**Kick-off: hand-guided vacuum sheet loader on a pillar jib**

Small sheet-metal shops that buy from our catalogue still load their laser cutters with two people, or tie up the hall crane. They need a vacuum lifter on its own pillar and swinging arm, so that one person can carry a sheet from stack to cutter by hand. We expect to sell 200 a year. It is a middle-priced product: cost matters, but not ahead of safe holding.

**Ratings.** 3 m arm from pivot to tip, 500 kg of sheet, 180 degrees of swing.

**Work**
- Steel sheets from 2000 x 1000 to 3000 x 1500 mm and up to 20 mm thick, within the 500 kg, picked up at their middle.
- Stack and cutter centres lie up to 2.6 m from the pivot.
- The top of the stack may be as low as 350 mm. The cutter's table is 850 mm high.

**Site**
- Indoors, with grinding dust and oily sheets.
- Nothing may stand higher than 3.5 m.
- The foot must fit a 650 mm square and be anchored to an ordinary concrete floor.
- There is no electric supply at the spot. Works air comes through a DN 7.2 coupling at 0.6 MPa. It sags to 0.5 MPa when the hall is busy, and the full load must still rise.

**Safety, to EN 13155**
- Every suction point holds at least twice its share of the load.
- If the air fails, the sheet stays up and gripped for five minutes, and can be lowered.
- A sheet can't be lifted on poor vacuum. Low vacuum with a load hanging gives an audible warning.
- Letting go takes two deliberate actions.

**Making it.** We cut, bend, machine, weld and paint steel in-house. Our suppliers cover castings, forgings, mouldings, rubber, gears, springs, plating, heat treatment, pneumatics and standard crane parts. Any of these are open to you.

## Design

**Height first**

The table and the stack set the lift. From 350 to 850 mm is 500 mm, and the sheet needs clearance over the table, so I take a 700 mm stroke. There is no electricity, which leaves an air hoist or an air cylinder. A hoist offers travel I don't need. A cylinder is simple, and I can hang it rod up with the suction frame bolted to its barrel. Rod down, each uneven load or push on a grip would bend the one M20 x 1.5 thread at the frame. Rod up, the frame has four M10 screws on an 89 mm square.

With the rod in, the stack from hanger pin to cup lips is 110 for the swivel, 80 for the clevis, 12 for its nut and gap, 151 for the rod's shoulder, 820 for the cylinder and 231 for the frame with its cups pressed up: 1404 mm. I put the track's underside at 2430 mm, so the lips travel from about 310 to 1010 mm at the tip and 7 mm lower at the inner stop.

Frame and barrel weigh about 60 kg, so the cylinder must lift 560 kg, or 5494 N, plus some 150 N of seal drag. A 100 mm bore with a 25 mm rod has 7363 mm². It needs 0.77 MPa, more than the works air gives. A 125 bore with a 32 rod has 11,467 mm² and would do without a booster at 0.6 MPa. At 0.5 MPa it pulls 5734 N against 5644, a spare of 1.6% before any loss in the hoses. I choose the 100 bore and a 2:1 booster set to 0.9 MPa, which nets 6480 N. At 0.5 MPa the booster need only multiply by 1.5. The price is one more unit and more air per lift. A relief valve caps the pressure at 1.0 MPa.

**An arm that doesn't run away**

With the trolley at its outer stop, 2935 mm from the slew axis, 570 kg hangs there: sheet, frame, cylinder and trolley. With the jib's own weight that is about 17.6 kN m at the slew axis and 18.8 at the column's centre.

Stiffness sizes the column. A 200 mm square tube with a 12 mm wall has a second moment of 5.1 x 10⁷ mm⁴. Its stress stays below 50 MPa in any pose, but over the 2.4 m below the hinge it leans by 18.8 kN m x 2.4 m / EI = 4.2 mrad. A 150 tube of the same wall would lean 2.5 times as much, and the loaded trolley would pull outward with nearly 60 N from that alone. I also set the jib 1 mm in 262 upward, about 0.4%, to cancel most of the column's lean. The jib bends too, and I estimate that the operator still holds a little over 20 N at the tip.

Dust rules out a trolley on open flanges, so the wheels run inside a track folded from 4 mm sheet in two halves. An 80 mm square tube lies on top. Unbraced, this pair would see 133 MPa at the root (17.1 kN m over 129,000 mm³). A tie to the post's head, estimated at 25 kN, acts 356 mm above the section's centre and takes 8.9 kN m of that. A steeper tie would pull less, but at 20 degrees the column would stand near 3.6 m, over the limit. At six degrees it is 3074 mm. The tube stops 2525 mm out, where the track alone carries 2.3 kN m at about 47 MPa. The local bending of its ledges under the wheels comes on top and is still to be worked out.

The jib turns on a 90 mm post between two hinge plates. Bearings 495 mm apart share the moment: 17.6 / 0.495 = 36 kN each. Plain bushes or rigid bearings would need the plates bored in line after welding to a 3 m column. Spherical roller bearings 22207 align themselves by 1.5 degrees and have a static rating of 85 kN, so the plates are bored loose and welded over a dummy shaft. The lower bearing also carries the weight, 6.6 kN, which at an axial factor of about 2 brings it to nearly 50 kN; the upper floats on its pin, 3 mm either way. Each pin is 42CrMo4. At the upper one, 36 kN at up to 26.5 mm from the 35 mm section gives 227 MPa, and this reverses as the jib swings. Hence ground radii of 4 and 8 mm, and no groove.

The trolley has four 60 mm wheels on sealed 6202 bearings, 1.4 kN each, and two small rollers to guide it in the 17 mm slot. Inside the track a 30 mm rod with a rubber buffer stops it 1020 mm from the slew axis. At 600 mm the console or a 1500 mm sheet would run into the column.

**Eight cups and a tank between them**

At minus 75 kPa a 180 mm cup holds 1775 N. Six cups would carry 818 N each on average, which leaves 9% for uneven sharing before the factor of two is gone. Eight carry 613 N on average. I estimate 865 N on the worst, a factor of 2.05.

The cups hang from four crossbeams that slide on a central spine, a 70 x 50 x 5 tube. Welded shut, it is also a vacuum tank and the manifold: 2392 mm² x 1674 mm is 4.0 litres. Alone that would last only three minutes at a leak of 0.5 l/min. So a 120 x 120 x 3 tube adds 12,988 mm² x 310 mm, another 4.0 litres. It is welded to the cylinder's seat opposite the console, and a short neck joins it to the spine. The price is 4.4 kg more for the operator to push. An ejector makes the vacuum, and a check valve shuts it in. Each cup's sprung stem gives 30 mm, then hangs solid.

The circuit is all air. Short of minus 75 kPa an interlock passes only 0.11 MPa, which raises little more than the empty frame. A pilot-operated check valve on the cylinder holds the height, and its button lowers the load with no air at all. A 0.8 litre receiver keeps the lowering lever and the whistle working for a while after the supply fails. Release needs a sprung lever and a guarded button together, and is blocked until the cylinder is below 0.13 MPa. Above that pressure a whistle warns of low vacuum.

**Making, hoses, assembly**

At 200 a year, tooling for castings wouldn't pay. Plate is laser-cut, tube sawn, pins and wheels turned, and weldments painted. The track halves are 2970 mm long to suit a 3 m press brake. Bearing seats in the post and pin bores in the trolley are finished after welding. Cylinder, cups, bearings, swivel, turnbuckle and valves are bought.

A 10 mm hose runs from the booster to the jib's root, hangs from two gliders and joins an 8 mm coil round the rod. Eight hoses reach the console through the handle arm. This is 580 mm long, so the grips lie 768 mm from the middle, just outside a 1500 mm sheet. With 330 mm they would lie 232 mm inside its edge, and the operator would lean over it. A push of 400 N on a grip bends the arm's root with 272 N m, hence S355 and an 8 mm flange.

The column is anchored first. The post goes between its plates and the pins slide in by hand; then come jib, tie and trolley, and the tip plate shuts the track. The tank's neck is welded to the spine before the cylinder's seat covers it. Spine and tank are leak-tested together before the crossbeams slide on. The spine's end plates are screwed, so beams come off later without opening the tank. Grease nipples serve the slew bearings.

**What holds and what doesn't**

None of the changes asked for below is in the model that follows, and all of them hold up its release.

- Arm 3 m: met, 3053 mm to the tip plate. Swing 180 degrees: met, between rubber pads.
- Reach 2.6 m: met, 2935 mm.
- Moved by one person: not shown. Besides the 20 N or so at the tip, the push that starts, turns and stops the full load is to be measured.
- 500 kg: met for lifting force, 6480 N against 5494. The whole load path still needs a proof load.
- Full lift at 0.5 MPa: enough force; the booster's flow is to be tested.
- Stack at 350, table at 850: met. The lips reach down to 310 mm or lower. A lifted sheet hangs 30 mm lower on its stems; 20 mm thick, and with an estimated 18 mm of sag at the tip, it still clears the table by about 90 mm.
- Sheet sizes: the cups span 810 x 1675 mm, inside the smallest sheet. A 3000 mm sheet reaches 660 mm past them, where 1 mm steel droops by about 0.1 m, so clearance over the table with thin sheets is to be tested.
- No electricity: met, all air through a DN 7.2 plug. Dust and oily sheets: to be tested.
- Height 3.5 m: met, 3074 mm. Foot: met, 570 mm square. The anchors' pull, about 11 kN each, is an estimate to be tested.
- Twice the load on every cup: 2.05 on estimated shares, to be tested.
- Five minutes without air: met up to a leak of 0.6 l/min. The worst cup lets go near minus 37 kPa. From minus 75 the spine alone would give 0.385 bar x 4 l = 1.5 l, and I would have to accept no more than 0.3 l/min. With the tank, 8 l x 0.385 bar gives 3.1 l, six minutes at 0.5 l/min, for more weight to push and a grip that takes up to 10 s instead of 5. The leak is to be tested. So is the height: how far the sheet sinks in five minutes through leaks at the piston seal, the load valve and its gauge line.
- Warning of low vacuum: missed for light sheets. The whistle and the release block switch at 0.13 MPa, which is 957 N. Frame and barrel take 590 N of that, so a sheet under about 37 kg, give or take 15 for seal drag, hangs without a warning and could be let go in mid-air. A valve that grip sets and only vented cups reset must arm the whistle instead, and valves on two stems at opposite corners must also block release until the frame's weight presses them home.
- No lifting on poor vacuum: missed for the very lightest sheets. 0.11 MPa gives 810 N, which after drag and frame can still raise about 7 kg. The valve set by grip must also shut off this air, but only on its way up: on poor vacuum a load is lowered through the same line.
- Two-action release: provided, to be tested. Lowering without air: to be tested on the receiver, missed with a wide sheet once that is empty. At the top of the lift the load valve's button is about 2 m above the floor. That is out of reach over a wide sheet, so the console must get a bleed valve too. Its place and its hose among the others there are to be worked out.
- Price: not costed.

Some weak spots remain. Trapped air is a spring and there is no rod lock, so a sheet that tears off lets the frame jump. Two oil dampers that bite only above lifting speed must slow it, one on each side of the cylinder so that they don't bend its rod; their room among the hoses is to be checked. Their weight means setting the 0.11 and 0.13 MPa anew: 0.11 leaves only about 70 N over the frame's own weight and the drag. A light sheet can rise at up to 0.15 m/s with the lever fully over; how far the breather's throttle must be closed for it is to be found by trial. The inner stop keeps a 1500 mm sheet 45 mm off the booster as long as its long side lies square to the jib. With the jib swung right round to the booster and the lift near its top, though, a grip passes 13 mm from the booster's knob and can pinch a hand. The booster must sit 300 mm higher on the column, above the console. Lower down, the grip passes 33 mm from the air set's gauge, so the air set must move to the column's back. The hoses of both are to be run anew. Turned lengthwise, a sheet can still touch the column, and the operator must stop sooner. That stop must become adjustable to suit the sheet; how to set it from outside the closed track is to be worked out. Even with the vacuum tank opposite the console, the empty frame hangs an estimated one to two degrees console-down. The stems absorb this, 22 mm between the cups' centres at two degrees against 30 mm of travel, and picking up is to be tested. The swivel has no stop, and the coil allows only about a turn each way. A stop must be added that ends the turn before the coil is overwound; without it the frame must be turned back after each turn.

design.py (build123d, millimetres) builds the pieces and their assembly, and ends with product, the parts list, where each made piece names the folder of its shop programs. Its other words: bodies: what moves as one, the first standing still; joins: how the copies of a body hold; joints: a tree, each at 0 in the pose drawn; stops: copies that meet at the end of a range; couples: gears, screws, belts and cables; springs: their two ends; cables: drawn only; order: each copy with the way it comes from, and how far; show: about six seconds of the product at work; stands: false if it is held, hung or bolted down; mounted: what a wall, door or bench holds; carries: the load of its use; yearly: how many are made in a year; spec: the ratings, loads, sizes and flows of such a product; drives: what moves each axis; tools: tool points with their payload. Part 1 of 4:

FILE: design.py
"""Pneumatic vacuum sheet loader on a pillar jib: 3 m arm, 500 kg, 180 degrees of slew."""
import math

from build123d import *


COLUMN_TURN = 38  # from the jib to the middle of its swing
SLEW = 90  # each side of the middle
FRAME_TURN = -10
ROD_OUT = 452

# ---------------------------------------------------------------- standard sizes
CLEAR = {4: 4.5, 5: 5.5, 6: 6.6, 8: 9, 10: 11, 12: 13, 16: 16.5, 20: 22}  # holes for screws
PITCH = {4: 0.7, 5: 0.8, 6: 1, 8: 1.25, 10: 1.5, 12: 1.75, 16: 2, 20: 2.5}
TAP_DRILL = {4: 3.3, 5: 4.2, 6: 5, 8: 6.8, 10: 8.5}
RELIEF_W, RELIEF_D = 3, {10: 7.7, 12: 9.4}  # thread reliefs, their diameters to DIN 76
FLATS = {8: 13, 10: 16, 12: 18, 16: 24, 20: 30}
SOCKET_HEAD = {4: (7, 3), 5: (8.5, 4), 6: (10, 5), 8: (13, 6), 10: (16, 8), 12: (18, 10)}  # diameter, key
LOCK_NUT = {8: (6.8, 9.2), 10: (8.4, 11.4), 12: (10.8, 14.4), 16: (14.8, 19.6)}  # hexagon, height
WASHER = {10: (10.5, 20, 2), 12: (13, 24, 2.5), 20: (21, 37, 3)}
G18, G14, G12 = (9.73, 0.907), (13.16, 1.337), (20.96, 1.814)  # ISO 228 pipe threads: diameter, pitch
EDGE = 0.5  # chamfer of turned edges
LEAD = 1  # lead-in chamfer

# ---------------------------------------------------------------- column
BASE, BASE_T, BASE_TURN = 570, 15, 45
ANCHOR_PITCH, ANCHOR_H = 245, 42
DRAIN_D = 30
COLUMN, COLUMN_R, COLUMN_H = 200, 18, 3074
COLUMN_WALL = 12
CAP_T, CAP_INSET = 5, 5
COLUMN_L = COLUMN_H - BASE_T - CAP_T
GUSSET_T, GUSSET_Y, GUSSET_H, GUSSET_FOOT, GUSSET_TOP, GUSSET_TOE = 12, 66, 587, 180, 35, 45
GUSSET_HOLE, GUSSET_HOLE_AT = 104, (78, 106)
SNIPE = 14  # a gusset's corner clears the weld under it
PIVOT = 185  # column's centre to the slew axis
HINGE_T, HINGE_W, HINGE_NOSE, HINGE_R = 20, 150, 52, 30
HINGE_BACK = PIVOT - COLUMN / 2
HINGE_GUSSET_Y, HINGE_GUSSET_L, HINGE_GUSSET_TOE = 58, 112, 12
LOWER_GUSSET, UPPER_GUSSET = (140, 32), (78, 15)  # height, width of the tip
STOP_PAD, STOP_PAD_R, STOP_Y, STOP_Z = (40, 240, 12), 5, 60, 2560  # the edges of the jib's flanges meet these pads at each end of the swing

# ---------------------------------------------------------------- slew bearing
POST_D, POST_Z, POST_L = 90, 2424, 536
POST_BORE, SEAT_DEPTH = 60, 32
SLEW_BORE, SLEW_OD, SLEW_W = 35, 72, 23  # ISO 15 spherical roller bearing 22207: it aligns itself by 1.5 degrees, and takes 36 kN of its 85
SEAT_D = SLEW_OD - 0.02  # N7
SEAL_BORE, SEAL_W = 50, 8  # DIN 3760 lip seal
POST_GAP, HINGE_PLAY = 4, 3  # the lower bearing carries the weight; the upper floats on its pin, so the welded plates may stand 3 off either way
SPACER_L, SPACER_BORE = SEAT_DEPTH - SLEW_W + POST_GAP, SLEW_BORE + 0.2
SPACER_MOUTH, SPACER_NOSE = (46, 8), (42, 1)  # diameter, length: the mouth clears the pin's cone, the nose bears on the inner ring only
PIN_D, PIN_L = SLEW_BORE - 0.03, HINGE_T + 2 * HINGE_PLAY + SPACER_L + SLEW_W + LEAD  # f6: it slides in by hand
HINGE_BORE = 45  # H7
PIN_ROOT_D, PIN_ROOT_L = HINGE_BORE - 0.06, HINGE_T - 1  # e6; a 45 degree cone leads down to the bearing's seat
PIN_CONE_END = PIN_ROOT_L + (PIN_ROOT_D - PIN_D) / 2
PIN_FILLET, PIN_BLEND = 4, 8  # ground radii at the flange and at the cone's end: the bending reverses as the jib swings
PIN_HEAD, PIN_HEAD_T, PIN_SCREWS = 82, 15, 46  # four M10 on a square, grade 12.9 at 70 N m
PIN_PULLER = 15  # depth of the M10 that draws the pin out
NIPPLE_Z = SEAT_DEPTH - SLEW_W / 2  # from each end, over the grease groove of the outer ring
LOWER_HINGE_Z = POST_Z - POST_GAP - HINGE_T
UPPER_HINGE_Z = POST_Z + POST_L + POST_GAP + HINGE_PLAY
FLANGE_W, FLANGE_H, FLANGE_T, FLANGE_Z = 2 * (HINGE_BACK - STOP_PAD[2]), 262, 15, 2425
FLANGE_BOLTS = [(y, z) for z in (25, 125, 220) for y in (-55, 55)]
RIB_T, RIB_Z, RIB_Y = 10, (2495, 2670), (22, 62)
LUG_T, POST_LUG_GAP, LUG_R, POST_LUG_DROP = 10, 22.5, 25, 70

# ---------------------------------------------------------------- jib
ROOT_X = POST_D / 2 + 2 * FLANGE_T
FLANGE_SET = 1  # the flange's foot is welded so far off the post: the track rises 0.4%, half its slope under the rated load
FLANGE_HEAD = Pos(POST_D / 2, 0, FLANGE_Z + FLANGE_H)
JIB = FLANGE_HEAD * Rot(0, -math.degrees(math.asin(FLANGE_SET / FLANGE_H)), 0) * FLANGE_HEAD.inverse()
TRACK_Z, TRACK_L, TRACK_W, TRACK_H, TRACK_SLOT = 2430, 2970, 80, 165, 17  # the halves are welded over a gauge strip in the slot
TRACK_T, TRACK_BEND_R = 4, 4
LEDGE_Z, SHOULDER_Z, SHOULDER_SLOPE = 24, 124, 30  # the wheels run on the ledge
TRACK_LINE = [  # middle of the sheet: lip, ledge, side, shoulder, fin
    ((TRACK_SLOT + TRACK_T) / 2, 0),
    ((TRACK_SLOT + TRACK_T) / 2, LEDGE_Z - TRACK_T / 2),
    ((TRACK_W - TRACK_T) / 2, LEDGE_Z - TRACK_T / 2),
    ((TRACK_W - TRACK_T) / 2, SHOULDER_Z),
    (TRACK_T / 2, SHOULDER_Z + (TRACK_W / 2 - TRACK_T) * math.tan(math.radians(SHOULDER_SLOPE))),
    (TRACK_T / 2, TRACK_H),
]
TIP_X = ROOT_X + TRACK_L
TOP_TUBE, TOP_TUBE_L = (80, 80, 6, 9), 2450  # a tube's section: width, height, wall, corner radius
TOP_CAP_T, VENT_D = 4, 5
JIB_TOP = TRACK_Z + TRACK_H + TOP_TUBE[1]
STRAP, STRAP_X, STRAP_PITCH, STRAP_Z = (80, 168, 5), 812, 835, 2576
SLEEVE_D, SLEEVE_L, TIP_T, TIP_EAR = 16, 45, 8, 13
SLEEVE_Y, SLEEVE_Z = TRACK_SLOT / 2 + TRACK_T + SLEEVE_D / 2, LEDGE_Z - TRACK_T - SLEEVE_D / 2
TIP_BOLTS = [(-SLEEVE_Y, SLEEVE_Z), (SLEEVE_Y, SLEEVE_Z), (0, TRACK_H + SLEEVE_D / 2)]
BUFFER_D, BUFFER_H, BUFFER_STUD = 40, 35, 8
BUFFER_Z, BUFFER_ROD_D, BUFFER_ROD_L = 95, 30, 835  # inner end stop: it keeps the console and a 1500 mm sheet off the column
FLANGE_PILOT = TRACK_Z + BUFFER_Z - FLANGE_Z
BUFFER_ROD_TAPS = {10: 19, 8: 12}  # depth of the thread in each end
BRACE_ROOT, BRACE_TIP = Vector(80, 0, 2930), Vector(2030, 0, 2718)
BRACE_LINE = (JIB * Pos(BRACE_TIP)).position - BRACE_ROOT  # 25 kN with the rated load at the tip
BRACE, BRACE_L, BRACE_TAIL, BRACE_GAP = (30, 30, 4, 6), 1630, 25, 30.5
BRACE_START = BRACE_LINE.length + BRACE_TAIL - BRACE_L
BRACE_LUG_FOOT = (-60, 75)
STUD_D, STUD_THREAD_L, STUD_SPIGOT = 20, 105, (21.5, 30)
STUD_COLLAR = (48, 10)
BUCKLE_START, BUCKLE_L, BUCKLE_NUT, EYE_L, EYE_T = 88, 200, 30, 135, 22

# ---------------------------------------------------------------- trolley and hanger
TROLLEY_L, TROLLEY_T, TROLLEY_TOP, TROLLEY_LEG = 150, 15, 115, 56
ROLLER_X, ROLLER_SEAT_Z, ROLLER_TAP, SHIM_T = 66, 13, 13, 1  # two rollers guide it in the slot
ROLLER_BORE, ROLLER_D, ROLLER_W = 5, 16, 5  # ISO 15 bearing 625
REACH = TIP_X - BUFFER_H - TROLLEY_L / 2
TRAVEL = REACH - (ROOT_X + BUFFER_ROD_L + BUFFER_H + TROLLEY_L / 2)
WHEEL_D, WHEEL_W, WHEEL_X, WHEEL_Y, WHEEL_LIP, WHEEL_LIP_D = 60, 17.5, 42, 15, 1.5, 30
BALL_BORE, BALL_OD, BALL_W = 15, 35, 11  # ISO 15 bearing 6202, sealed
WHEEL_SEAT = BALL_OD - 0.02  # N7
AXLE_Z, AXLE_D, AXLE_L = LEDGE_Z + WHEEL_D / 2, BALL_BORE - 0.01, 62  # g6: the standing ring slides on, only the turning one is tight
AXLE_HOLE, AXLE_BOSS_L = 16, TROLLEY_T - 1  # H7
AXLE_BOSS = AXLE_HOLE + 0.03  # s6
BORE_CLIP_D, BORE_CLIP_T, BORE_GROOVE_W = 37, 1.5, 1.6  # DIN 472 for the 35 bore
AXLE_GROOVE_Y = WHEEL_Y + WHEEL_LIP + BALL_W
WHEEL_FLOAT = 0.5  # end play of each wheel: it takes up the rolled plate's tolerance and its paint
WHEEL_SPACER = (15.5, 20, WHEEL_Y + WHEEL_LIP - TROLLEY_T / 2 - WHEEL_FLOAT)  # bore, outside, length
CIRCLIP = {12: (11.5, 1, 3.3), 15: (14.3, 1, 3.6), 20: (19, 1.2, 4)}  # DIN 471: groove, thickness, lug
GROOVE_W = 1.1
HANGER_DROP, HANGER_BORE, EYE_ROOM = 28, 20, 33
CHEEK_L, CHEEK_T, CHEEK_TOP, CHEEK_BAND, CHEEK_R = 104, 6, 22, 16, 25
HANGER_PIN_D, HANGER_GRIP, HANGER_HEAD, HANGER_THREAD_L = HANGER_BORE - 0.1, TROLLEY_T + 2 * CHEEK_T + 0.3, (26, 5), 21
HANGER_FLATS = 22  # a spanner holds the pin here against its lock nut
SWIVEL_L, SWIVEL_T, SWIVEL_W, SWIVEL_EYE = 110, 13, 54, 28
CLEVIS, CLEVIS_L, CLEVIS_SLOT, ROD_NUT_H = 40, 80, 20, 10  # ISO 8140 rod clevis M20 x 1.5
TROLLEY = JIB * Pos(REACH, 0, TRACK_Z)
HANGER_X, _, HANGER_Z = (TROLLEY * Pos(0, 0, -HANGER_DROP)).position
CLEVIS_Z = HANGER_Z - SWIVEL_L
HOSE_CLAMP_X, GLIDER_X, GLIDER_EYE, GLIDER_L = 125, (1305, 2530), 20, 36
GLIDER_SHARE = (0.45, 0.9)  # of the trolley's travel

# ---------------------------------------------------------------- lift cylinder, mounting faces to ISO 15552
BORE, STROKE, BARREL_D, ROD_D = 100, 700, 107, 25
END_CAP, END_CAP_H, TIE_SQUARE, NOSE_D, NOSE_H = 114, 36, 89, 55, 34
FOOT_BOSS_H = 4  # the foot's centring boss, as wide as the nose
PISTON_H, SPIGOT_H, TIE_NUT_L = 36, 6, 28
CYLINDER_L = STROKE + PISTON_H + 2 * (END_CAP_H + SPIGOT_H)
TIE_ROD_L = CYLINDER_L - 34
ROD_EXTENSION = 100  # it leaves the coiled hose its room under the clevis at the top of the lift
ROD_STAND, ROD_THREAD_L = 51 + ROD_EXTENSION, 40  # the shoulder stands so far out when the rod is in
ROD_L = ROD_STAND + END_CAP_H + SPIGOT_H + STROKE  # shoulder to piston
ROD_Z = CLEVIS_Z - CLEVIS_L - ROD_NUT_H - 2
CYLINDER_Z = ROD_Z - ROD_OUT - ROD_STAND - CYLINDER_L
PULL_AREA = math.pi / 4 * (BORE**2 - ROD_D**2)
SUPPLY_MPA, WORKING_MPA, HIGHEST_MPA, EJECTOR_MPA = 0.6, 0.9, 1.0, 0.5  # works air, booster, relief valve, ejector's regulator
VACUUM_BAR, PAYLOAD_KG = -0.75, 500  # no load is lifted on less vacuum
PAYLOAD_N, SEAL_DRAG_N = round(PAYLOAD_KG * 9.81), 150
WORKING_PULL, HIGHEST_PULL = (round(PULL_AREA * mpa - SEAL_DRAG_N) for mpa in (WORKING_MPA, HIGHEST_MPA))
# Sheets to 3000 x 1500 and 20 thick. The thickest load the inner cups most: 865 N against a grip of 1775 N, a factor of 2.05.
CUP_SHARES = (660, 790, 865, 700)  # the most N on a cup of each crossbeam; the longest sheets load the outer ones most

# ---------------------------------------------------------------- cup frame: the spine lies along y
SEAT, SEAT_T, SEAT_BORE = 140, 15, NOSE_D + 0.5
SPINE, SPINE_L, SPINE_END = (70, 50, 5, 8), 1730, (72, 72, 4)
PLUG_T, PLUG_DEPTH, PLUG_PLAY = 4, 24, 0.4  # a plug is welded into each mouth
TANK, TANK_L, TANK_END = (120, 120, 3, 6), 310, (128, 128, 4, 6)  # it doubles the spine's 4 litres
NECK_D, NECK_L = 16, (SEAT - SPINE[0]) / 2  # from the spine to the tank
TONGUE, END_SCREW_Y = (52, 20, 6), SPINE_L / 2 - 10  # each end plate is screwed on from below by its tongue
SPINE_Z = CYLINDER_Z - SEAT_T - SPINE[1] / 2
SPINE_PORT_Y = (-105, 105, 165)  # suction line, vent valve, sensing lines
PORT_W, PORT_T, PORT_HOLE = 24, 8, 8  # welded pads hold the G1/4 threads
CUP_VALVE_Y = (-20, -60, -100, -140, 100, 140, 20, 60)  # under the spine, in the order of the cups
BEAM_SLEEVE, BEAM_SLEEVE_L, SLIDE_PLAY = (80, 60, 4, 8), 60, 1
BEAM, BEAM_L = (40, 40, 3, 4.5), 770
BEAM_Z = SPINE_Z - SLIDE_PLAY - BEAM_SLEEVE[1] / 2 - BEAM[1] / 2
BEAM_Y, STEM_SIDE, KNOB_SIDE = (-785, -255, 255, 785), (1, -1, -1, -1), (-1, -1, 1, 1)
SLIDER, SLIDER_L, CUP_X = (50, 50, 4, 8), 42, 315
GUIDE_D, GUIDE_L = 25, 50
GUIDE_BORE, BUSH_L = 14, 8  # H7, for an ISO 3547 bush that is pressed flush with the top
POCKET_D, POCKET_L = 20.5, 40  # the spring's thimble slides here, so that the stem bears at both ends of its guide
THIMBLE_D, THIMBLE_L, THIMBLE_BORE, THIMBLE_FLOOR = POCKET_D - 0.3, POCKET_L - 1, 17.5, 3
SPRING_WIRE, SPRING_D, SPRING_COILS, SPRING_FREE = 1.4, 17, 12, 75  # 7 to 33 N, on the steel round the bush: the frame's weight pushes all eight home
GUIDE_Z = BEAM_Z + SLIDE_PLAY - GUIDE_L / 2
STEM_D, STEM_TRAVEL, STEM_BELOW, STEM_THREADS = 12, 30, 42, (13, 17)  # M10 below and above
STEM_L = STEM_BELOW + GUIDE_L + STEM_TRAVEL  # between the shoulders
STEM_HOLE = STEM_D + 0.1
STEM_GROOVE_Z = STEM_BELOW - WASHER[12][2] - GROOVE_W
CUP_D, CUP_BACK_D, CUP_BACK_H, CUP_HUB_D, CUP_H = 180, 134, 27, 62, 74
CUP_BALL_Z, CUP_BALL_D, CUP_PORT, CUP_DUCT_X = 47, 20, (29, 0, 36), 17
CUP_HOSE_D = 6
CABLE_TIE, CABLE_TIE_X, ARM_TIE_X = (4.8, 1.2), {-1: -150, 1: 90}, -266  # width, thickness; on each half of an inner crossbeam; on the arm
WELD_NUT_H, KNOB_D, KNOB_H, KNOB_STUD = 6.5, 32, 17, 16

# ---------------------------------------------------------------- handle and console
ARM, ARM_L, ARM_Z = (40, 40, 3, 4.5), 580, CYLINDER_Z + 24  # the grips lie outside a 1500 mm sheet
ARM_LUG_T, ARM_FLANGE, ARM_SCREW_Y = 10, (100, 56, 8), 37
ARM_X = -SEAT / 2 - ARM_LUG_T - ARM_FLANGE[2]
ARM_SLOT, ARM_SLOT_X = (80, 28, 6), -55  # the hoses leave here: length, width, corner radius
EJECTOR_X, EJECTOR_SCREWS, EJECTOR_H, EJECTOR_AXIS = 35 - ARM_L, [(-10, 0), (10, 0)], 28, -17
EJECTOR_PAD = (36, 24, 8)
EJECTOR_END, EJECTOR_VACUUM_Y, EJECTOR_AIR_Y, EJECTOR_W, NOZZLE_D = -15, 40, 72, 30, 2
CONSOLE_L, CONSOLE_W, CONSOLE_TOP, CONSOLE_BOTTOM, CONSOLE_SLOPE = 150, 244, 44, -34, 14  # from the arm's end
SHEET_T, SHEET_R, HOSE_WINDOW = 3, 3, (28, 28, 6)
CONSOLE_FALL = math.tan(math.radians(CONSOLE_SLOPE))
PANEL_MID = CONSOLE_TOP - SHEET_T / 2 / math.cos(math.radians(CONSOLE_SLOPE))
CONSOLE_LINE = [  # middle of the sheet: back, panel, front
    (-SHEET_T / 2, CONSOLE_BOTTOM),
    (-SHEET_T / 2, PANEL_MID - SHEET_T / 2 * CONSOLE_FALL),
    (SHEET_T / 2 - CONSOLE_L, PANEL_MID - (CONSOLE_L - SHEET_T / 2) * CONSOLE_FALL),
    (SHEET_T / 2 - CONSOLE_L, CONSOLE_BOTTOM),
]
LEVER_X, LEVER_Y, LEVER_HOLE, LEVER_PIVOT, LEVER_THROW = -108, 88, 20.5, 7, 15
GAUGE_X, GAUGE_Y, GAUGE_HOLE, GAUGE_STEM = -29, 48, 10.5, 22
BUTTON_Y, BUTTON_Z, BUTTON_HOLE, BUTTON_STROKE = -88, -17, 16.5, 3
GUARD_BORE, GUARD_D, GUARD_H = 21, 25, 18  # the button lies 3 down in its guard
GRIP_D, GRIP_WALL, GRIP_L, GRIP_AT = 28, 2, 112, (-100, -6)
LANE = 8.5  # eight hoses lie so far apart in the arm
EDGING_T, EDGING_LIP = 1.2, 1.5  # rubber edging where they pass a cut edge

# ---------------------------------------------------------------- valve plate behind the cylinder
VALVE_PLATE_W, VALVE_PLATE_H, VALVE_PLATE_FOLD, VALVE_PLATE_AT = 116, 340, 30, (-22, 156)
VALVE_PLATE_LINE = [(VALVE_PLATE_W / 2, -SHEET_T / 2), ((SHEET_T - VALVE_PLATE_W) / 2, -SHEET_T / 2), ((SHEET_T - VALVE_PLATE_W) / 2, -VALVE_PLATE_FOLD)]
VALVE_BODY, VALVE_SCREWS = (48, 32, 20), [(20, 10), (-20, -10)]
VALVE_SPOTS = [(28, -20), (28, 75), (-26, -70), (-26, 30)]  # idle regulator, lift interlock, warning valve, load sensor
RECEIVER_D, RECEIVER_L, RECEIVER_FOOT, RECEIVER_PORT = 70, 270, 3, 12
RECEIVER_AXIS = RECEIVER_FOOT + 1 + RECEIVER_D / 2
RECEIVER_SCREWS = [(x, y) for x in (-24, 24) for y in (-148, 148)]
VALVE_PLATE_TAPS = [(x + dx, y + dy) for x, y in VALVE_SPOTS for dx, dy in VALVE_SCREWS] + RECEIVER_SCREWS
NON_RETURN_L, TEE, TEE_H, TEE_BRANCH_Z = 38, 26, 36, 16

# ---------------------------------------------------------------- air set and booster behind the column
AIR_SET_Z, AIR_SET_OUT, REGULATOR, REGULATOR_NECK, REGULATOR_PORT_Z = 980, 55, 60, 42, -22
BRACKET_W, BRACKET_SCREWS, REGULATOR_HOLE = 84, [(-28, 40), (28, 40)], REGULATOR_NECK + 0.5
BRACKET_LINE = [(SHEET_T / 2, 56), (SHEET_T / 2, SHEET_T / 2), (90, SHEET_T / 2)]
SHUT_OFF_L, FITTING_H, BOWL_THREAD = 52, 21, (45, 1.5)
BOOSTER_X, BOOSTER_Z, BOOSTER_W, BOOSTER_L, BOOSTER_FOOT, BOOSTER_PORT_Z = -20, 1256, 76, 300, 4, 22
BOOSTER_AXIS, BOOSTER_SCREWS = BOOSTER_FOOT + BOOSTER_W / 2, [(x, z) for x in (-50, 50) for z in (-45, 45)]
COLUMN_TAPS = [(x, AIR_SET_Z + z) for x, z in BRACKET_SCREWS] + [(BOOSTER_X + x, BOOSTER_Z + z) for x, z in BOOSTER_SCREWS]

# ---------------------------------------------------------------- helpers
ON = (Align.CENTER, Align.CENTER, Align.MIN)
UNDER = (Align.CENTER, Align.CENTER, Align.MAX)
CUT = Mode.SUBTRACT
X, Y, Z = Vector(1, 0, 0), Vector(0, 1, 0), Vector(0, 0, 1)
UPRIGHT = Rot(90, 0, 0)  # a plate stands along x, its thickness toward -y
ACROSS = Location(Plane.YZ)  # a plate stands across x, or a tube lies along it
FLIP = Rot(180, 0, 0)


def aim(at, way):
    """A place whose z points that way."""
    return Location(Plane(origin=at, z_dir=way))


def square(side):
    return [(x * side / 2, y * side / 2) for x, y in ((-1, -1), (1, -1), (1, 1), (-1, 1))]


def half_section(*points):
    """The (radius, z) outline of a round piece."""
    with BuildSketch(Plane.XZ) as section:
        with BuildLine():
            Polyline(*points, close=True)
        make_face()
    return section.sketch


def tube_section(size, plane=Plane.XY):
    width, height, wall, radius = size
    with BuildSketch(plane) as section:
        RectangleRounded(width, height, radius)
        RectangleRounded(width - 2 * wall, height - 2 * wall, radius - wall, mode=CUT)
    return section.sketch


def bent_section(line, thickness, radius, plane):
    """The edge of a sheet that is bent along this middle line, with this inside radius."""
    points = [Vector(*p) for p in line]
    ways = [(b - a).normalized() for a, b in zip(points, points[1:])]
    normals = [Z.cross(w) for w in (ways[0], *ways, ways[-1])]
    mitres = [(a + b) * (thickness / 2 / (1 + a.dot(b))) for a, b in zip(normals, normals[1:])]
    with BuildSketch(plane) as section:
        with BuildLine():
            Polyline(*[p - m for p, m in zip(points, mitres)], *[p + m for p, m in zip(points, mitres)][::-1], close=True)
        make_face()
        for k in range(1, len(ways)):
            inward = mitres[k] * math.copysign(1, ways[k - 1].cross(ways[k]).Z)
            fillet(section.vertices().sort_by_distance(points[k] + inward)[0], radius)
            fillet(section.vertices().sort_by_distance(points[k] - inward)[0], radius + thickness)
    return section.sketch


def hexagon(flats, z=0):
    with BuildSketch(Plane.XY.offset(z)) as outline:
        RegularPolygon(flats / 2, 6, major_radius=False)
    return outline.sketch


def lug_outline(radius, *corners):
    """A round end about the origin, with tangents to the first and last corner; the corners run anticlockwise."""
    first, last = Vector(*corners[0]), Vector(*corners[-1])
    leave = (first.normalized() * radius).rotate(Axis.Z, -math.degrees(math.acos(radius / first.length)))
    meet = (last.normalized() * radius).rotate(Axis.Z, math.degrees(math.acos(radius / last.length)))
    with BuildSketch() as outline:
        with BuildLine():
            Polyline(leave, *corners, meet)
            TangentArc(meet, leave, tangent=meet - last)
        make_face()
    return outline.sketch


def ring(bore, outside, height, edge=0):
    with BuildPart() as piece:
        Cylinder(outside / 2, height, align=ON)
        Hole(bore / 2)
        if edge:
            chamfer(piece.edges().filter_by(GeomType.CIRCLE), edge)
    return piece.part


def drill_depth(d, depth):
    """To the drill's point, under a blind thread."""
    return depth + 3 * PITCH[d] + 0.3 * TAP_DRILL[d]


def blind_thread(d, depth):
    """The room of a tapped hole that runs toward +z."""
    core = TAP_DRILL[d] / 2
    with BuildPart() as room:
        revolve(half_section((0, 0), (d / 2, 0), (d / 2, depth), (core, depth), (core, depth + 3 * PITCH[d]), (0, drill_depth(d, depth))), Axis.Z)
    return room.part


def plate(width, height, thickness, radius, holes=(), hole_d=0):
    with BuildPart() as piece:
        with BuildSketch():
            RectangleRounded(width, height, radius)
        extrude(amount=thickness)
        if holes:
            with Locations(*holes):
                Hole(hole_d / 2)
    return piece.part


# ---------------------------------------------------------------- column
ANCHORS = [(i * ANCHOR_PITCH, j * ANCHOR_PITCH) for i in (-1, 0, 1) for j in (-1, 0, 1) if i or j]
COLUMN_TUBE = (COLUMN, COLUMN, COLUMN_WALL, COLUMN_R)


def make_base_plate():
    with BuildPart() as base:
        with BuildSketch():
            RectangleRounded(BASE, BASE, 5)
            Circle(DRAIN_D / 2, mode=CUT)
            with Locations(*ANCHORS):
                Circle(CLEAR[20] / 2, mode=CUT)
        extrude(amount=BASE_T)
    return base.part


def make_column():
    with BuildPart() as column:
        extrude(tube_section(COLUMN_TUBE), COLUMN_L)
        with Locations(*[aim((x, COLUMN / 2, z - BASE_T), Y) for x, z in COLUMN_TAPS]):
            Hole(8 / 2, COLUMN_WALL)  # M8 for air set and booster
    return column.part


def make_column_cap():
    return plate(COLUMN - 2 * CAP_INSET, COLUMN - 2 * CAP_INSET, CAP_T, COLUMN_R - CAP_INSET)


def gusset_outline(foot, toe, height, top):
    with BuildSketch() as outline:
        Polygon((SNIPE, 0), (foot, 0), (foot, toe), (top, height), (0, height), (0, SNIPE), align=None)
    return outline.sketch


def make_base_gusset():
    with BuildPart() as gusset:
        extrude(gusset_outline(GUSSET_FOOT, GUSSET_TOE, GUSSET_H, GUSSET_TOP), GUSSET_T)
        with Locations(GUSSET_HOLE_AT):
            Hole(GUSSET_HOLE / 2)
    return gusset.part


def make_lower_gusset():
    with BuildPart() as gusset:
        extrude(gusset_outline(HINGE_GUSSET_L, HINGE_GUSSET_TOE, *LOWER_GUSSET), GUSSET_T)
    return gusset.part


def make_upper_gusset():
    with BuildPart() as gusset:
        extrude(gusset_outline(HINGE_GUSSET_L, HINGE_GUSSET_TOE, *UPPER_GUSSET), GUSSET_T)
    return gusset.part


def make_hinge_plate():
    with BuildPart() as hinge:
        with BuildSketch() as outline:
            with Locations((-HINGE_BACK, 0)):
                Rectangle(HINGE_BACK + HINGE_NOSE, HINGE_W, align=(Align.MIN, Align.CENTER))
            fillet(outline.vertices().group_by(Axis.X)[-1], HINGE_R)
        extrude(amount=HINGE_T)
        Hole(HINGE_BORE / 2)  # bored in the loose plate; a dummy shaft lines both plates up for welding
        chamfer(hinge.edges().filter_by(GeomType.CIRCLE).group_by(SortBy.RADIUS)[0].sort_by(Axis.Z)[-1], PIN_FILLET)  # it clears the pin's fillet
        with Locations(*square(PIN_SCREWS)):
            Hole(10 / 2)  # M10
    return hinge.part


def make_stop_pad():
    return plate(*STOP_PAD, STOP_PAD_R)  # 80 Shore A; 5 MPa when the rated load runs in at 0.5 m/s


def make_pivot_pin():
    head, root, seat = PIN_HEAD / 2, PIN_ROOT_D / 2, PIN_D / 2
    with BuildPart() as pin:
        revolve(half_section((0, -PIN_HEAD_T), (head, -PIN_HEAD_T), (head, 0), (root, 0), (root, PIN_ROOT_L), (seat, PIN_CONE_END), (seat, PIN_L), (0, PIN_L)), Axis.Z)
        for corner, radius in (((root, 0, 0), PIN_FILLET), ((seat, 0, PIN_CONE_END), PIN_BLEND)):
            fillet(min(pin.edges().filter_by(GeomType.CIRCLE), key=lambda e: e.distance_to(corner)), radius)
        chamfer(pin.edges().sort_by(Axis.Z)[-1], LEAD)
        chamfer(pin.edges().sort_by(Axis.Z)[0], LEAD)
        with Locations(*square(PIN_SCREWS)):
            Hole(CLEAR[10] / 2)
        with Locations((0, 0, -PIN_HEAD_T)):
            add(blind_thread(10, PIN_PULLER), mode=CUT)
    return pin.part


def make_pivot_spacer():
    with BuildPart() as spacer:
        Cylinder(SEAL_BORE / 2, SPACER_L - SPACER_NOSE[1], align=ON)  # the seal's lip runs on it
        chamfer(spacer.edges().filter_by(GeomType.CIRCLE), EDGE)
        Cylinder(SPACER_NOSE[0] / 2, SPACER_L, align=ON)
        Hole(SPACER_BORE / 2)
        chamfer(spacer.faces().sort_by(Axis.Z)[-1].inner_wires()[0].edges(), EDGE)
        Cone(SPACER_MOUTH[0] / 2, SPACER_BORE / 2, SPACER_MOUTH[1], align=ON, mode=CUT)
    return spacer.part


def make_regulator_bracket():
    with BuildPart() as bracket:
        extrude(bent_section(BRACKET_LINE, SHEET_T, SHEET_R, Plane.YZ), BRACKET_W / 2, both=True)
        with Locations((0, AIR_SET_OUT)):
            Hole(REGULATOR_HOLE / 2)
        with Locations(*[aim((x, SHEET_T, z), Y) for x, z in BRACKET_SCREWS]):
            Hole(CLEAR[8] / 2)
    return bracket.part


# ---------------------------------------------------------------- pivot post
POST_LUG_X = math.sqrt((POST_D / 2) ** 2 - (POST_LUG_GAP / 2) ** 2)  # where a lug meets the post


def make_pivot_post():
    with BuildPart() as post:
        Cylinder(POST_D / 2, POST_L, align=ON)
        Hole(POST_BORE / 2)
        with Locations((0, 0, 0), (0, 0, POST_L)):
            Cylinder(SEAT_D / 2, 2 * SEAT_DEPTH, mode=CUT)
        ends = post.faces().sort_by(Axis.Z)
        chamfer(ends[0].edges() + ends[-1].edges(), LEAD)
        with Locations(*[aim((0, POST_D / 2, z), Y) for z in (NIPPLE_Z, POST_L - NIPPLE_Z)]):
            Hole(6 / 2, (POST_D - POST_BORE) / 2)  # M6 for the grease nipples
    return post.part


def jib_flange(middle_hole):
    with BuildPart() as flange:
        with BuildSketch():
            RectangleRounded(FLANGE_W, FLANGE_H, 6, align=(Align.CENTER, Align.MIN))
        extrude(amount=FLANGE_T)
        with Locations(*FLANGE_BOLTS):
            Hole(CLEAR[12] / 2)
        with Locations((0, FLANGE_PILOT)):
            Hole(middle_hole / 2)
    return flange.part


def make_post_flange():
    return jib_flange(CLEAR[16])  # the head of the buffer rod's screw pilots the jib here


def make_post_rib():
    inner, outer = RIB_Y
    with BuildPart() as rib:
        with BuildSketch():
            Polygon((8, inner), (POST_D / 2, inner), (POST_D / 2, outer), (POST_D / 2 - 8, outer), (8, POST_D / 2 + 3), align=None)
            Circle(POST_D / 2, mode=CUT)
        extrude(amount=RIB_T)
    return rib.part


def make_post_lug():
    back = POST_LUG_X - BRACE_ROOT.X
    with BuildPart() as lug:
        extrude(lug_outline(LUG_R, (back, LUG_R), (back, -POST_LUG_DROP), (LUG_R - 12, -POST_LUG_DROP), (LUG_R, 12 - POST_LUG_DROP)), LUG_T)
        Hole(CLEAR[16] / 2)
    return lug.part


# ---------------------------------------------------------------- jib
def make_root_plate():
    return jib_flange(CLEAR[10])


def make_track_half():
    with BuildPart() as half:
        extrude(bent_section(TRACK_LINE, TRACK_T, TRACK_BEND_R, Plane.YZ.offset(-TRACK_L / 2)), TRACK_L, dir=X)
    return half.part


def make_top_tube():
    with BuildPart() as tube:
        extrude(tube_section(TOP_TUBE), TOP_TUBE_L)
    return tube.part


def make_top_tube_cap():
    side = TOP_TUBE[0] - TOP_TUBE[2]
    return plate(side, side, TOP_CAP_T, 6, [(0, 9 - side / 2)], VENT_D)  # weld vent


def make_strap():
    return plate(*STRAP, 2)


def make_brace_lug():
    foot, (back, front) = JIB_TOP - BRACE_TIP.Z, BRACE_LUG_FOOT
    with BuildPart() as lug:
        extrude(lug_outline(LUG_R, (back, foot + 12), (back, foot), (front, foot), (front, foot + 25)), LUG_T)
        Hole(CLEAR[16] / 2)
    return lug.part


def make_bolt_sleeve():
    return ring(CLEAR[8], SLEEVE_D, SLEEVE_L)


def make_tip_plate():
    half, top = TRACK_W / 2, TIP_BOLTS[2][1]
    low = SLEEVE_Z - TIP_EAR - top
    with BuildPart() as tip:
        with BuildSketch():
            with Locations((0, top)):
                add(lug_outline(TIP_EAR, (-half, SHOULDER_Z + TRACK_T - top), (-half, low + 12), (8 - half, low), (half - 8, low), (half, low + 12), (half, SHOULDER_Z + TRACK_T - top)))
        extrude(amount=TIP_T)
        with Locations(*TIP_BOLTS):
            Hole(CLEAR[8] / 2)
        with Locations((0, BUFFER_Z)):
            Hole(8 / 2)  # M8 for the buffer
    return tip.part


def make_buffer_rod():
    with BuildPart() as rod:
        Cylinder(BUFFER_ROD_D / 2, BUFFER_ROD_L, align=ON)
        for end, (d, depth) in zip((Pos(0, 0, 0), Pos(0, 0, BUFFER_ROD_L) * FLIP), BUFFER_ROD_TAPS.items()):
            with Locations(end):
                add(blind_thread(d, depth), mode=CUT)
    return rod.part


def make_brace():
    with BuildPart() as brace:
        extrude(tube_section(BRACE), BRACE_L)
        with Locations(aim((0, 0, BRACE_L - BRACE_TAIL), X)):
            Hole(CLEAR[16] / 2)
    return brace.part


def make_brace_stud():
    with BuildPart() as stud:
        Cylinder(STUD_SPIGOT[0] / 2, STUD_SPIGOT[1], align=ON)
        Cylinder(STUD_COLLAR[0] / 2, STUD_COLLAR[1], align=UNDER)
        Cylinder(STUD_D / 2, STUD_COLLAR[1] + STUD_THREAD_L, align=UNDER)  # M20
        chamfer(stud.edges().sort_by(Axis.Z)[-1], LEAD)
        chamfer(stud.edges().sort_by(Axis.Z)[0], 2 * LEAD)
    return stud.part


# ---------------------------------------------------------------- trolley
def make_trolley_plate():
    half = TROLLEY_L / 2
    with BuildPart() as body:
        with BuildSketch() as outline:
            Polygon((0, -HANGER_DROP), (TROLLEY_LEG, -HANGER_DROP), (TROLLEY_LEG, ROLLER_SEAT_Z), (half, ROLLER_SEAT_Z), (half, TROLLEY_TOP), (0, TROLLEY_TOP), align=None)
            fillet(outline.vertices().sort_by_distance((half, TROLLEY_TOP, 0))[0], 5)
            mirror(about=Plane.YZ)
            with Locations((0, -HANGER_DROP)):
                Circle(EYE_ROOM, mode=CUT)  # the swivel's eye swings here
        extrude(amount=TROLLEY_T)
        with Locations((-WHEEL_X, AXLE_Z), (WHEEL_X, AXLE_Z)):
            Hole(AXLE_HOLE / 2)
        chamfer(body.edges().filter_by(GeomType.CIRCLE).filter_by(lambda e: e.is_closed).group_by(Axis.Z)[-1], EDGE)
        with Locations(*[aim((x, ROLLER_SEAT_Z, TROLLEY_T / 2), Y) for x in (-ROLLER_X, ROLLER_X)]):
            add(blind_thread(5, ROLLER_TAP), mode=CUT)
    return body.part


def make_trolley_cheek():
    half, low = CHEEK_L / 2, CHEEK_TOP - CHEEK_BAND
    with BuildPart() as cheek:
        extrude(lug_outline(CHEEK_R, (EYE_ROOM, low), (half, low), (half, CHEEK_TOP), (-half, CHEEK_TOP), (-half, low), (-EYE_ROOM, low)), CHEEK_T)
        Hole(HANGER_BORE / 2)
        chamfer(cheek.faces().sort_by(Axis.Z)[-1].inner_wires()[0].edges(), EDGE)
    return cheek.part


def make_axle():
    half = AXLE_BOSS_L / 2
    with BuildPart() as axle:
        Cylinder(AXLE_D / 2, AXLE_L)
        chamfer(axle.edges().filter_by(GeomType.CIRCLE), EDGE)
        revolve(half_section((AXLE_D / 2, -half), (AXLE_BOSS / 2, LEAD - half), (AXLE_BOSS / 2, half - LEAD), (AXLE_D / 2, half)), Axis.Z)
        with Locations(*[(0, 0, side * (AXLE_GROOVE_Y + GROOVE_W / 2)) for side in (-1, 1)]):  # DIN 471 grooves
            Cylinder(AXLE_D, GROOVE_W, mode=CUT)
            Cylinder(CIRCLIP[15][0] / 2, GROOVE_W)
    return axle.part


def make_wheel():
    with BuildPart() as wheel:
        Cylinder(WHEEL_D / 2, WHEEL_W, align=ON)
        chamfer(wheel.edges().filter_by(GeomType.CIRCLE), LEAD)
        with Locations((0, 0, WHEEL_W)):
            CounterBoreHole(WHEEL_LIP_D / 2, WHEEL_SEAT / 2, WHEEL_W - WHEEL_LIP)
        chamfer(wheel.faces().sort_by(Axis.Z)[-1].inner_wires()[0].edges(), EDGE)
        with Locations((0, 0, WHEEL_LIP + BALL_W)):
            Cylinder(BORE_CLIP_D / 2, BORE_GROOVE_W, align=ON, mode=CUT)
    return wheel.part


def make_wheel_spacer():
    return ring(*WHEEL_SPACER)


def make_hanger_pin():
    with BuildPart() as pin:
        Cylinder(HANGER_HEAD[0] / 2, HANGER_HEAD[1], align=UNDER)
        Cylinder(HANGER_PIN_D / 2, HANGER_GRIP, align=ON)
        chamfer(pin.edges().sort_by(Axis.Z)[-1], EDGE)
        Cylinder(12 / 2, HANGER_GRIP + HANGER_THREAD_L, align=ON)  # M12
        with Locations((0, 0, HANGER_GRIP)):
            add(ring(RELIEF_D[12], 14, RELIEF_W), mode=CUT)
        chamfer(pin.edges().sort_by(Axis.Z)[-1], LEAD)
        chamfer(pin.edges().sort_by(Axis.Z)[0], LEAD)
        with PolarLocations(HANGER_FLATS / 2, 2):
            Box(HANGER_HEAD[0], HANGER_HEAD[0], HANGER_HEAD[1], align=(Align.MIN, Align.CENTER, Align.MAX), mode=CUT)
    return pin.part


# ---------------------------------------------------------------- cup frame
SPINE_MOUTHS = [((SPINE[0] / 2, 0, 0), X), *[((-SPINE[0] / 2, y, 0), -X) for y in SPINE_PORT_Y], *[((0, y, -SPINE[1] / 2), -Z) for y in CUP_VALVE_Y]]
END_SCREWS = [((0, y, -SPINE[1] / 2), -Z) for y in (-END_SCREW_Y, END_SCREW_Y)]


def make_spine():
    """Welded airtight, it is half of the vacuum reservoir and the cups' manifold."""
    with BuildPart() as spine:
        extrude(tube_section(SPINE, Plane.XZ), SPINE_L / 2, both=True)
        with Locations(*[aim(*mouth) for mouth in SPINE_MOUTHS]):
            Hole(PORT_HOLE / 2, SPINE[2])
        with Locations(*[aim(*screw) for screw in END_SCREWS]):
            Hole(CLEAR[6] / 2, SPINE[2])  # outside the plugs
    return spine.part


def make_port_bar():
    return plate(PORT_W, 2 * max(CUP_VALVE_Y) + 32, PORT_T, 8, [(0, y) for y in CUP_VALVE_Y], G14[0])  # G1/4


def make_port_boss():
    return plate(PORT_W, PORT_W, PORT_T, 8, [(0, 0)], G14[0])  # G1/4


def make_spine_plug():
    width, height, wall, radius = SPINE
    return plate(width - 2 * wall - PLUG_PLAY, height - 2 * wall - PLUG_PLAY, PLUG_T, radius - wall)


def make_spine_end():
    return plate(*SPINE_END, 6)  # it hangs below the spine, so that no crossbeam slides off


def make_end_tongue():
    return plate(*TONGUE, 2, [(0, 0)], 6)  # M6


def make_vacuum_tank():
    with BuildPart() as tank:
        extrude(tube_section(TANK), TANK_L)
    return tank.part


def make_tank_end():
    return plate(*TANK_END, [(0, -SEAT_T - SPINE[1] / 2)], PORT_HOLE)  # the neck meets it at the spine's height


def make_tank_cap():
    return plate(*TANK_END)


def make_tank_neck():
    return ring(PORT_HOLE, NECK_D, NECK_L)


def make_cylinder_seat():
    with BuildPart() as seat:
        add(plate(SEAT, SEAT, SEAT_T, 6, square(TIE_SQUARE), CLEAR[10]))  # ISO 15552 pattern, 100 mm bore
        Hole(SEAT_BORE / 2)  # for the centring boss
    return seat.part


def make_valve_plate():
    with BuildPart() as panel:
        extrude(bent_section(VALVE_PLATE_LINE, SHEET_T, SHEET_R, Plane.XZ), VALVE_PLATE_H / 2, both=True)
        with Locations(*VALVE_PLATE_TAPS):
            Hole(4 / 2)  # M4
    return panel.part


def make_beam_sleeve():
    with BuildPart() as sleeve:
        extrude(tube_section(BEAM_SLEEVE, Plane.XZ), BEAM_SLEEVE_L / 2, both=True)
        with Locations(aim((BEAM_SLEEVE[0] / 2, 0, 0), X)):
            Hole(CLEAR[8] / 2, BEAM_SLEEVE[2])
    return sleeve.part


def make_crossbeam():
    with BuildPart() as beam:
        extrude(tube_section(BEAM, Plane.YZ), BEAM_L / 2, both=True)
    return beam.part


def make_cup_slider():
    with BuildPart() as slider:
        extrude(tube_section(SLIDER, Plane.YZ), SLIDER_L / 2, both=True)
        with Locations((0, 0, SLIDER[1] / 2)):
            Hole(CLEAR[8] / 2, SLIDER[2])
    return slider.part


def make_stem_guide():
    with BuildPart() as guide:
        Cylinder(GUIDE_D / 2, GUIDE_L, align=ON)
        with Locations(FLIP):
            CounterBoreHole(GUIDE_BORE / 2, POCKET_D / 2, POCKET_L)
        ends = guide.faces().sort_by(Axis.Z)
        chamfer(ends[0].edges() + ends[-1].edges(), EDGE)
    return guide.part


def make_spring_thimble():
    with BuildPart() as thimble:
        Cylinder(THIMBLE_D / 2, THIMBLE_L, align=ON)
        chamfer(thimble.edges().sort_by(Axis.Z)[-1], EDGE)
        with Locations((0, 0, THIMBLE_L)):
            CounterBoreHole(STEM_HOLE / 2, THIMBLE_BORE / 2, THIMBLE_L - THIMBLE_FLOOR)
    return thimble.part


def make_cup_stem():
    below, above = STEM_THREADS
    with BuildPart() as stem:
        Cylinder(STEM_D / 2, STEM_L, align=ON)
        with Locations((0, 0, STEM_GROOVE_Z)):  # DIN 471 groove
            Cylinder(STEM_D, GROOVE_W, align=ON, mode=CUT)
            Cylinder(CIRCLIP[12][0] / 2, GROOVE_W, align=ON)
        with Locations((0, 0, -below)):
            Cylinder(10 / 2, below + STEM_L + above, align=ON)  # M10 at both ends
        with Locations((0, 0, -RELIEF_W), (0, 0, STEM_L)):
            add(ring(RELIEF_D[10], 14, RELIEF_W), mode=CUT)
        ends = stem.edges().sort_by(Axis.Z)
        chamfer([ends[0], ends[-1]], LEAD)
    return stem.part


def make_stem_spring():
    return ring(SPRING_D - 2 * SPRING_WIRE, SPRING_D, POCKET_L - THIMBLE_FLOOR)


# ---------------------------------------------------------------- handle
ARM_SCREWS = [(-ARM_SCREW_Y, 0), (ARM_SCREW_Y, 0)]
PANEL = Pos(0, 0, CONSOLE_TOP) * Rot(0, -CONSOLE_SLOPE, 0)  # the console's sloping face


def make_arm_lug():
    below = ARM_Z - CYLINDER_Z + SEAT_T
    with BuildPart() as lug:
        with BuildSketch():
            with Locations((0, -below)):
                RectangleRounded(ARM_FLANGE[0], below + ARM_FLANGE[1] / 2, 5, align=(Align.CENTER, Align.MIN))
        extrude(amount=ARM_LUG_T)
        with Locations(*ARM_SCREWS):
            Hole(8 / 2)  # M8
    return lug.part


def make_arm_flange():
    return plate(*ARM_FLANGE, 5, ARM_SCREWS, CLEAR[8])


def make_handle_arm():
    with BuildPart() as arm:
        extrude(tube_section(ARM, Plane.YZ), -ARM_L)
        with BuildSketch():
            with Locations((ARM_SLOT_X, 0)):
                RectangleRounded(*ARM_SLOT)
        extrude(amount=ARM[1], mode=CUT)
    return arm.part


def make_ejector_pad():
    return plate(*EJECTOR_PAD, 3, EJECTOR_SCREWS, 5)  # M5


def make_console():
    with BuildPart() as console:
        extrude(bent_section(CONSOLE_LINE, SHEET_T, SHEET_R, Plane.XZ), CONSOLE_W / 2, both=True)
        with BuildSketch(Plane.YZ):
            RectangleRounded(*HOSE_WINDOW)
        extrude(amount=-SHEET_T, mode=CUT)
        with Locations(*[PANEL * Pos(LEVER_X, side * LEVER_Y) for side in (-1, 1)]):
            Hole(LEVER_HOLE / 2, 2 * SHEET_T)
        with Locations(*[PANEL * Pos(GAUGE_X, side * GAUGE_Y) for side in (-1, 1)]):
            Hole(GAUGE_HOLE / 2, 2 * SHEET_T)
        with Locations(aim((-CONSOLE_L, BUTTON_Y, BUTTON_Z), -X)):
            Hole(BUTTON_HOLE / 2, 2 * SHEET_T)
    return console.part


def make_console_side():
    with BuildPart() as side:
        with BuildSketch() as outline:
            Polygon((0, CONSOLE_BOTTOM), (0, CONSOLE_TOP), (-CONSOLE_L, CONSOLE_TOP - CONSOLE_L * CONSOLE_FALL), (-CONSOLE_L, CONSOLE_BOTTOM), align=None)
            fillet(outline.vertices().sort_by(Axis.Y)[-2:], SHEET_R + SHEET_T)
        extrude(amount=SHEET_T)
    return side.part


def make_grip():
    return ring(GRIP_D - 2 * GRIP_WALL, GRIP_D, GRIP_L)


# ---------------------------------------------------------------- bought: fasteners
def socket_screw(d, length):
    head, key = SOCKET_HEAD[d]
    with BuildPart() as screw:
        Cylinder(head / 2, d, align=ON)
        Cylinder(d / 2, length, align=UNDER)
        chamfer(screw.edges().sort_by(Axis.Z)[-1], d / 10)
        chamfer(screw.edges().sort_by(Axis.Z)[0], 0.6)
        extrude(hexagon(key, d), -0.55 * d, mode=CUT)
    return screw.part


def nut_blank(flats, height):
    corner = flats * 0.58
    rise = (corner - flats / 2) * 0.6
    with BuildPart() as blank:
        extrude(hexagon(flats), height)
        revolve(half_section((0, 0), (flats * 0.48, 0), (corner, rise), (corner, height - rise), (flats * 0.48, height), (0, height)), Axis.Z, mode=Mode.INTERSECT)
    return blank.part


def nut(d, flats, height):
    with BuildPart() as piece:
        add(nut_blank(flats, height))
        Hole(d / 2)
    return piece.part


def lock_nut(d):
    low, high = LOCK_NUT[d]
    with BuildPart() as piece:
        add(nut_blank(FLATS[d], low))
        Cylinder(FLATS[d] * 0.47, high, align=ON)
        fillet(piece.edges().sort_by(Axis.Z)[-1], d / 8)
        Hole(d / 2)
    return piece.part


def hexagon_bolt_m16(length):
    with BuildPart() as bolt:
        add(nut_blank(FLATS[16], 10))
        Cylinder(16 / 2, length, align=UNDER)
        chamfer(bolt.edges().sort_by(Axis.Z)[0], 0.6)
    return bolt.part


def circlip(d):
    groove, thickness, lug = CIRCLIP[d]
    with BuildPart() as clip:
        with BuildSketch():
            with Locations((0, 0.12 * lug)):
                Circle(groove / 2 + lug / 2)
            Rectangle(2.8 * lug, groove / 2 + 0.8 * lug, align=(Align.CENTER, Align.MAX))
            Circle(groove / 2 + lug, mode=Mode.INTERSECT)
            Circle(groove / 2, mode=CUT)
            Rectangle(0.8 * lug, d, align=(Align.CENTER, Align.MAX), mode=CUT)
            with Locations(*[(side * 0.9 * lug, -groove / 2 - 0.3 * lug) for side in (-1, 1)]):
                Circle(0.85, mode=CUT)
        extrude(amount=thickness)
    return clip.part


def make_wheel_circlip():
    rim = BORE_CLIP_D / 2
    with BuildPart() as clip:
        with BuildSketch():
            Circle(rim)
            with Locations((0, -0.7)):
                Circle(rim - 2.7, mode=CUT)
            with Locations((0, -rim)):
                Rectangle(17, 12.5)
            Circle(rim, mode=Mode.INTERSECT)
            Rectangle(6.8, BORE_CLIP_D, align=(Align.CENTER, Align.MAX), mode=CUT)
            with Locations((-5.9, -14.5), (5.9, -14.5)):
                Circle(1.25, mode=CUT)
        extrude(amount=BORE_CLIP_T)
    return clip.part


def make_anchor():
    with BuildPart() as anchor:
        Cylinder(20 / 2, ANCHOR_H, align=ON)  # only the end that stands out of the concrete
        chamfer(anchor.edges().sort_by(Axis.Z)[-1], 1.5)
    return anchor.part


def make_grease_nipple():
    with BuildPart() as nipple:
        revolve(half_section((0, -5.5), (3, -5.5), (3, 3), (2.2, 5), (3.25, 7), (3.25, 8), (2, 10), (0, 10)), Axis.Z)
        extrude(hexagon(7), 3)
        Hole(1)
    return nipple.part


def make_star_knob():
    with BuildPart() as knob:
        with BuildSketch(Plane.XY.offset(KNOB_H)) as star:
            Circle(KNOB_D / 2)
            with PolarLocations(KNOB_D * 0.56, 7):
                Circle(KNOB_D * 0.15, mode=CUT)
            fillet(star.vertices(), 2)
        extrude(amount=-8)
        chamfer(knob.faces().sort_by(Axis.Z)[-1].edges(), 1)
        Cylinder(7.5, KNOB_H, align=ON)
        Cylinder(4.5, 12, align=ON, mode=CUT)
    return knob.part

def make_knob_stud():
    with BuildPart() as stud:
        Cylinder(4.5, 12, align=ON)
        Cylinder(8 / 2, KNOB_STUD, align=UNDER)
        chamfer(stud.edges().sort_by(Axis.Z)[0], 0.75)
    return stud.part


def make_beam_cap():
    with BuildPart() as cap:
        with BuildSketch(Plane.XY.offset(-25)):
            RectangleRounded(BEAM[0] + 4, BEAM[1] + 4, BEAM[3] + 1)
        extrude(amount=29)
        fillet(cap.faces().sort_by(Axis.Z)[-1].edges(), 1.5)
        with BuildSketch():
            RectangleRounded(BEAM[0] - 0.08, BEAM[1] - 0.08, BEAM[3] - 0.04)
        extrude(amount=-25, mode=CUT)
    return cap.part


def make_grip_plug():
    bore = GRIP_D - 2 * GRIP_WALL
    with BuildPart() as plug:
        Cylinder(GRIP_D / 2, 3, align=ON)
        fillet(plug.edges().sort_by(Axis.Z)[-1], 1.5)
        Cylinder(bore / 2 - 1.5, 13, align=UNDER)
        with Locations(*[(0, 0, -4 * k) for k in (1, 2, 3)]):
            Cylinder(bore / 2 + 0.04, 1)
        Cylinder(bore / 2 - 3.5, 13, align=UNDER, mode=CUT)
    return plug.part


def edging(window, wall):
    """A rubber channel round the rim of a window in a wall that lies under z = 0."""
    length, width, corner = window
    with BuildPart() as trim:
        for z, height, grow, mode in ((0, EDGING_T, EDGING_LIP, Mode.ADD), (0, -wall, 0, Mode.ADD), (-wall, -EDGING_T, EDGING_LIP, Mode.ADD), (EDGING_T, -wall - 2 * EDGING_T, -EDGING_T, CUT)):
            with BuildSketch(Plane.XY.offset(z)):
                RectangleRounded(length + 2 * grow, width + 2 * grow, corner + grow)
            extrude(amount=height, mode=mode)
    return trim.part


def cable_tie(tube, hose=0):
    """Drawn tight round a square tube that lies along x, and round a hose under it."""
    (side, _, _, corner), (width, thickness) = tube, CABLE_TIE
    with BuildSketch(Plane.YZ) as band:
        for grow, mode in ((thickness, Mode.ADD), (0, CUT)):
            RectangleRounded(side + 2 * grow, side + 2 * grow, corner + grow, mode=mode)
            if hose:
                flat, low = side / 2 - corner + 3 * grow, -side / 2 - hose - grow
                Polygon((-flat, -side / 2), (-hose / 3, low), (hose / 3, low), (flat, -side / 2), (0, 0), align=None, mode=mode)
    with BuildPart() as tie:
        extrude(band.sketch, width / 2, both=True)
        with Locations((0, -side / 4, side / 2)):
            Box(width + 3, 8, 6, align=ON)  # ratchet head
    return tie.part


CLIP_HOSE, CLIP_W, CLIP_T = (17, 0, 6.5), 20, 2


def make_coil_clip():
    with BuildPart() as clip:
        with BuildSketch():
            Circle(CLIP_W / 2)
            Rectangle(CLIP_HOSE[0], CLIP_W, align=(Align.MIN, Align.CENTER))
        extrude(amount=CLIP_T)
        Hole(10.5 / 2)
        with Locations(aim(CLIP_HOSE, Y)):
            Cylinder(CLIP_HOSE[2] - 0.2, CLIP_W)
            Hole(8 / 2)
    return clip.part


def make_buffer_plate():
    with BuildPart() as foot:
        Cylinder(BUFFER_D / 2, 2, align=ON)
        Cylinder(8 / 2, BUFFER_STUD, align=UNDER)
        chamfer(foot.edges().sort_by(Axis.Z)[0], 0.6)
    return foot.part


def make_buffer():
    with BuildPart() as rubber:
        with Locations((0, 0, 2)):
            Cylinder(BUFFER_D / 2, BUFFER_H - 2, align=ON)
        fillet(rubber.edges().sort_by(Axis.Z)[-1], 4)
    return rubber.part


# ---------------------------------------------------------------- bought: bearings and rigging
RACE_R, INNER_RACE_D, ROLLER_ROW = 32.5, 47, (1, 8.5)  # bearing 22207, about its middle; where each row of rollers starts, and its width


def make_slew_bearing_outer():
    with BuildPart() as outer:
        Cylinder(SLEW_OD / 2, SLEW_W)
        chamfer(outer.edges().filter_by(GeomType.CIRCLE), LEAD)
        Sphere(RACE_R + 0.04, mode=CUT)
        with Locations((0, 0, -2)):
            add(ring(SLEW_OD - 2, SLEW_OD + 2, 4), mode=CUT)  # grease groove
        with Locations(ACROSS):
            Hole(1)
    return outer.part


def make_slew_bearing_inner():
    start, width = ROLLER_ROW
    with BuildPart() as inner:
        with Locations((0, 0, -SLEW_W / 2)):
            add(ring(SLEW_BORE, INNER_RACE_D, SLEW_W, LEAD))
        with Locations((0, 0, start), (0, 0, -start - width)):
            add(ring(INNER_RACE_D - 2, SLEW_OD, width))  # the room that the rollers sweep
        Sphere(RACE_R, mode=Mode.INTERSECT)
    return inner.part


def make_slew_seal():
    lip, rim = SEAL_BORE / 2, SLEW_OD / 2
    with BuildPart() as seal:
        revolve(half_section((lip + 1.8, 0), (rim, 0), (rim, SEAL_W - 0.8), (rim - 0.6, SEAL_W), (rim - 2.5, SEAL_W), (rim - 2.5, 2.2), (lip + 2.8, 2.2), (lip + 2.8, 7.5), (lip + 1.8, 7.5), (lip, 5.8), (lip + 1.6, 2.2)), Axis.Z)
    return seal.part


def make_wheel_bearing_inner():
    return ring(BALL_BORE, 21.4, BALL_W)


def make_wheel_bearing_outer():
    return ring(21.8, BALL_OD, BALL_W, 0.3)


def make_turnbuckle():
    with BuildPart() as body:
        with BuildSketch(Plane.YZ):
            with Locations((0, BUCKLE_L / 2)):
                RectangleRounded(44, BUCKLE_L - 8, 16)
        extrude(amount=8.5, both=True)
        with Locations((0, 0, 0), (0, 0, BUCKLE_L - BUCKLE_NUT)):
            Cylinder(16, BUCKLE_NUT, align=ON)
        with BuildSketch(Plane.YZ):
            with Locations((0, BUCKLE_L / 2)):
                RectangleRounded(24, BUCKLE_L - 2 * BUCKLE_NUT, 3)
        extrude(amount=17, both=True, mode=CUT)
        Hole(STUD_D / 2)
    return body.part


def make_eye_bolt():
    with BuildPart() as bolt:
        Sphere(STUD_D)
        Box(EYE_T, 50, 50, mode=Mode.INTERSECT)
        Cylinder(STUD_D / 2, EYE_L, align=ON)
        chamfer(bolt.edges().sort_by(Axis.Z)[-1], 1.2)
        with Locations(ACROSS):
            Hole(16.2 / 2)
    return bolt.part
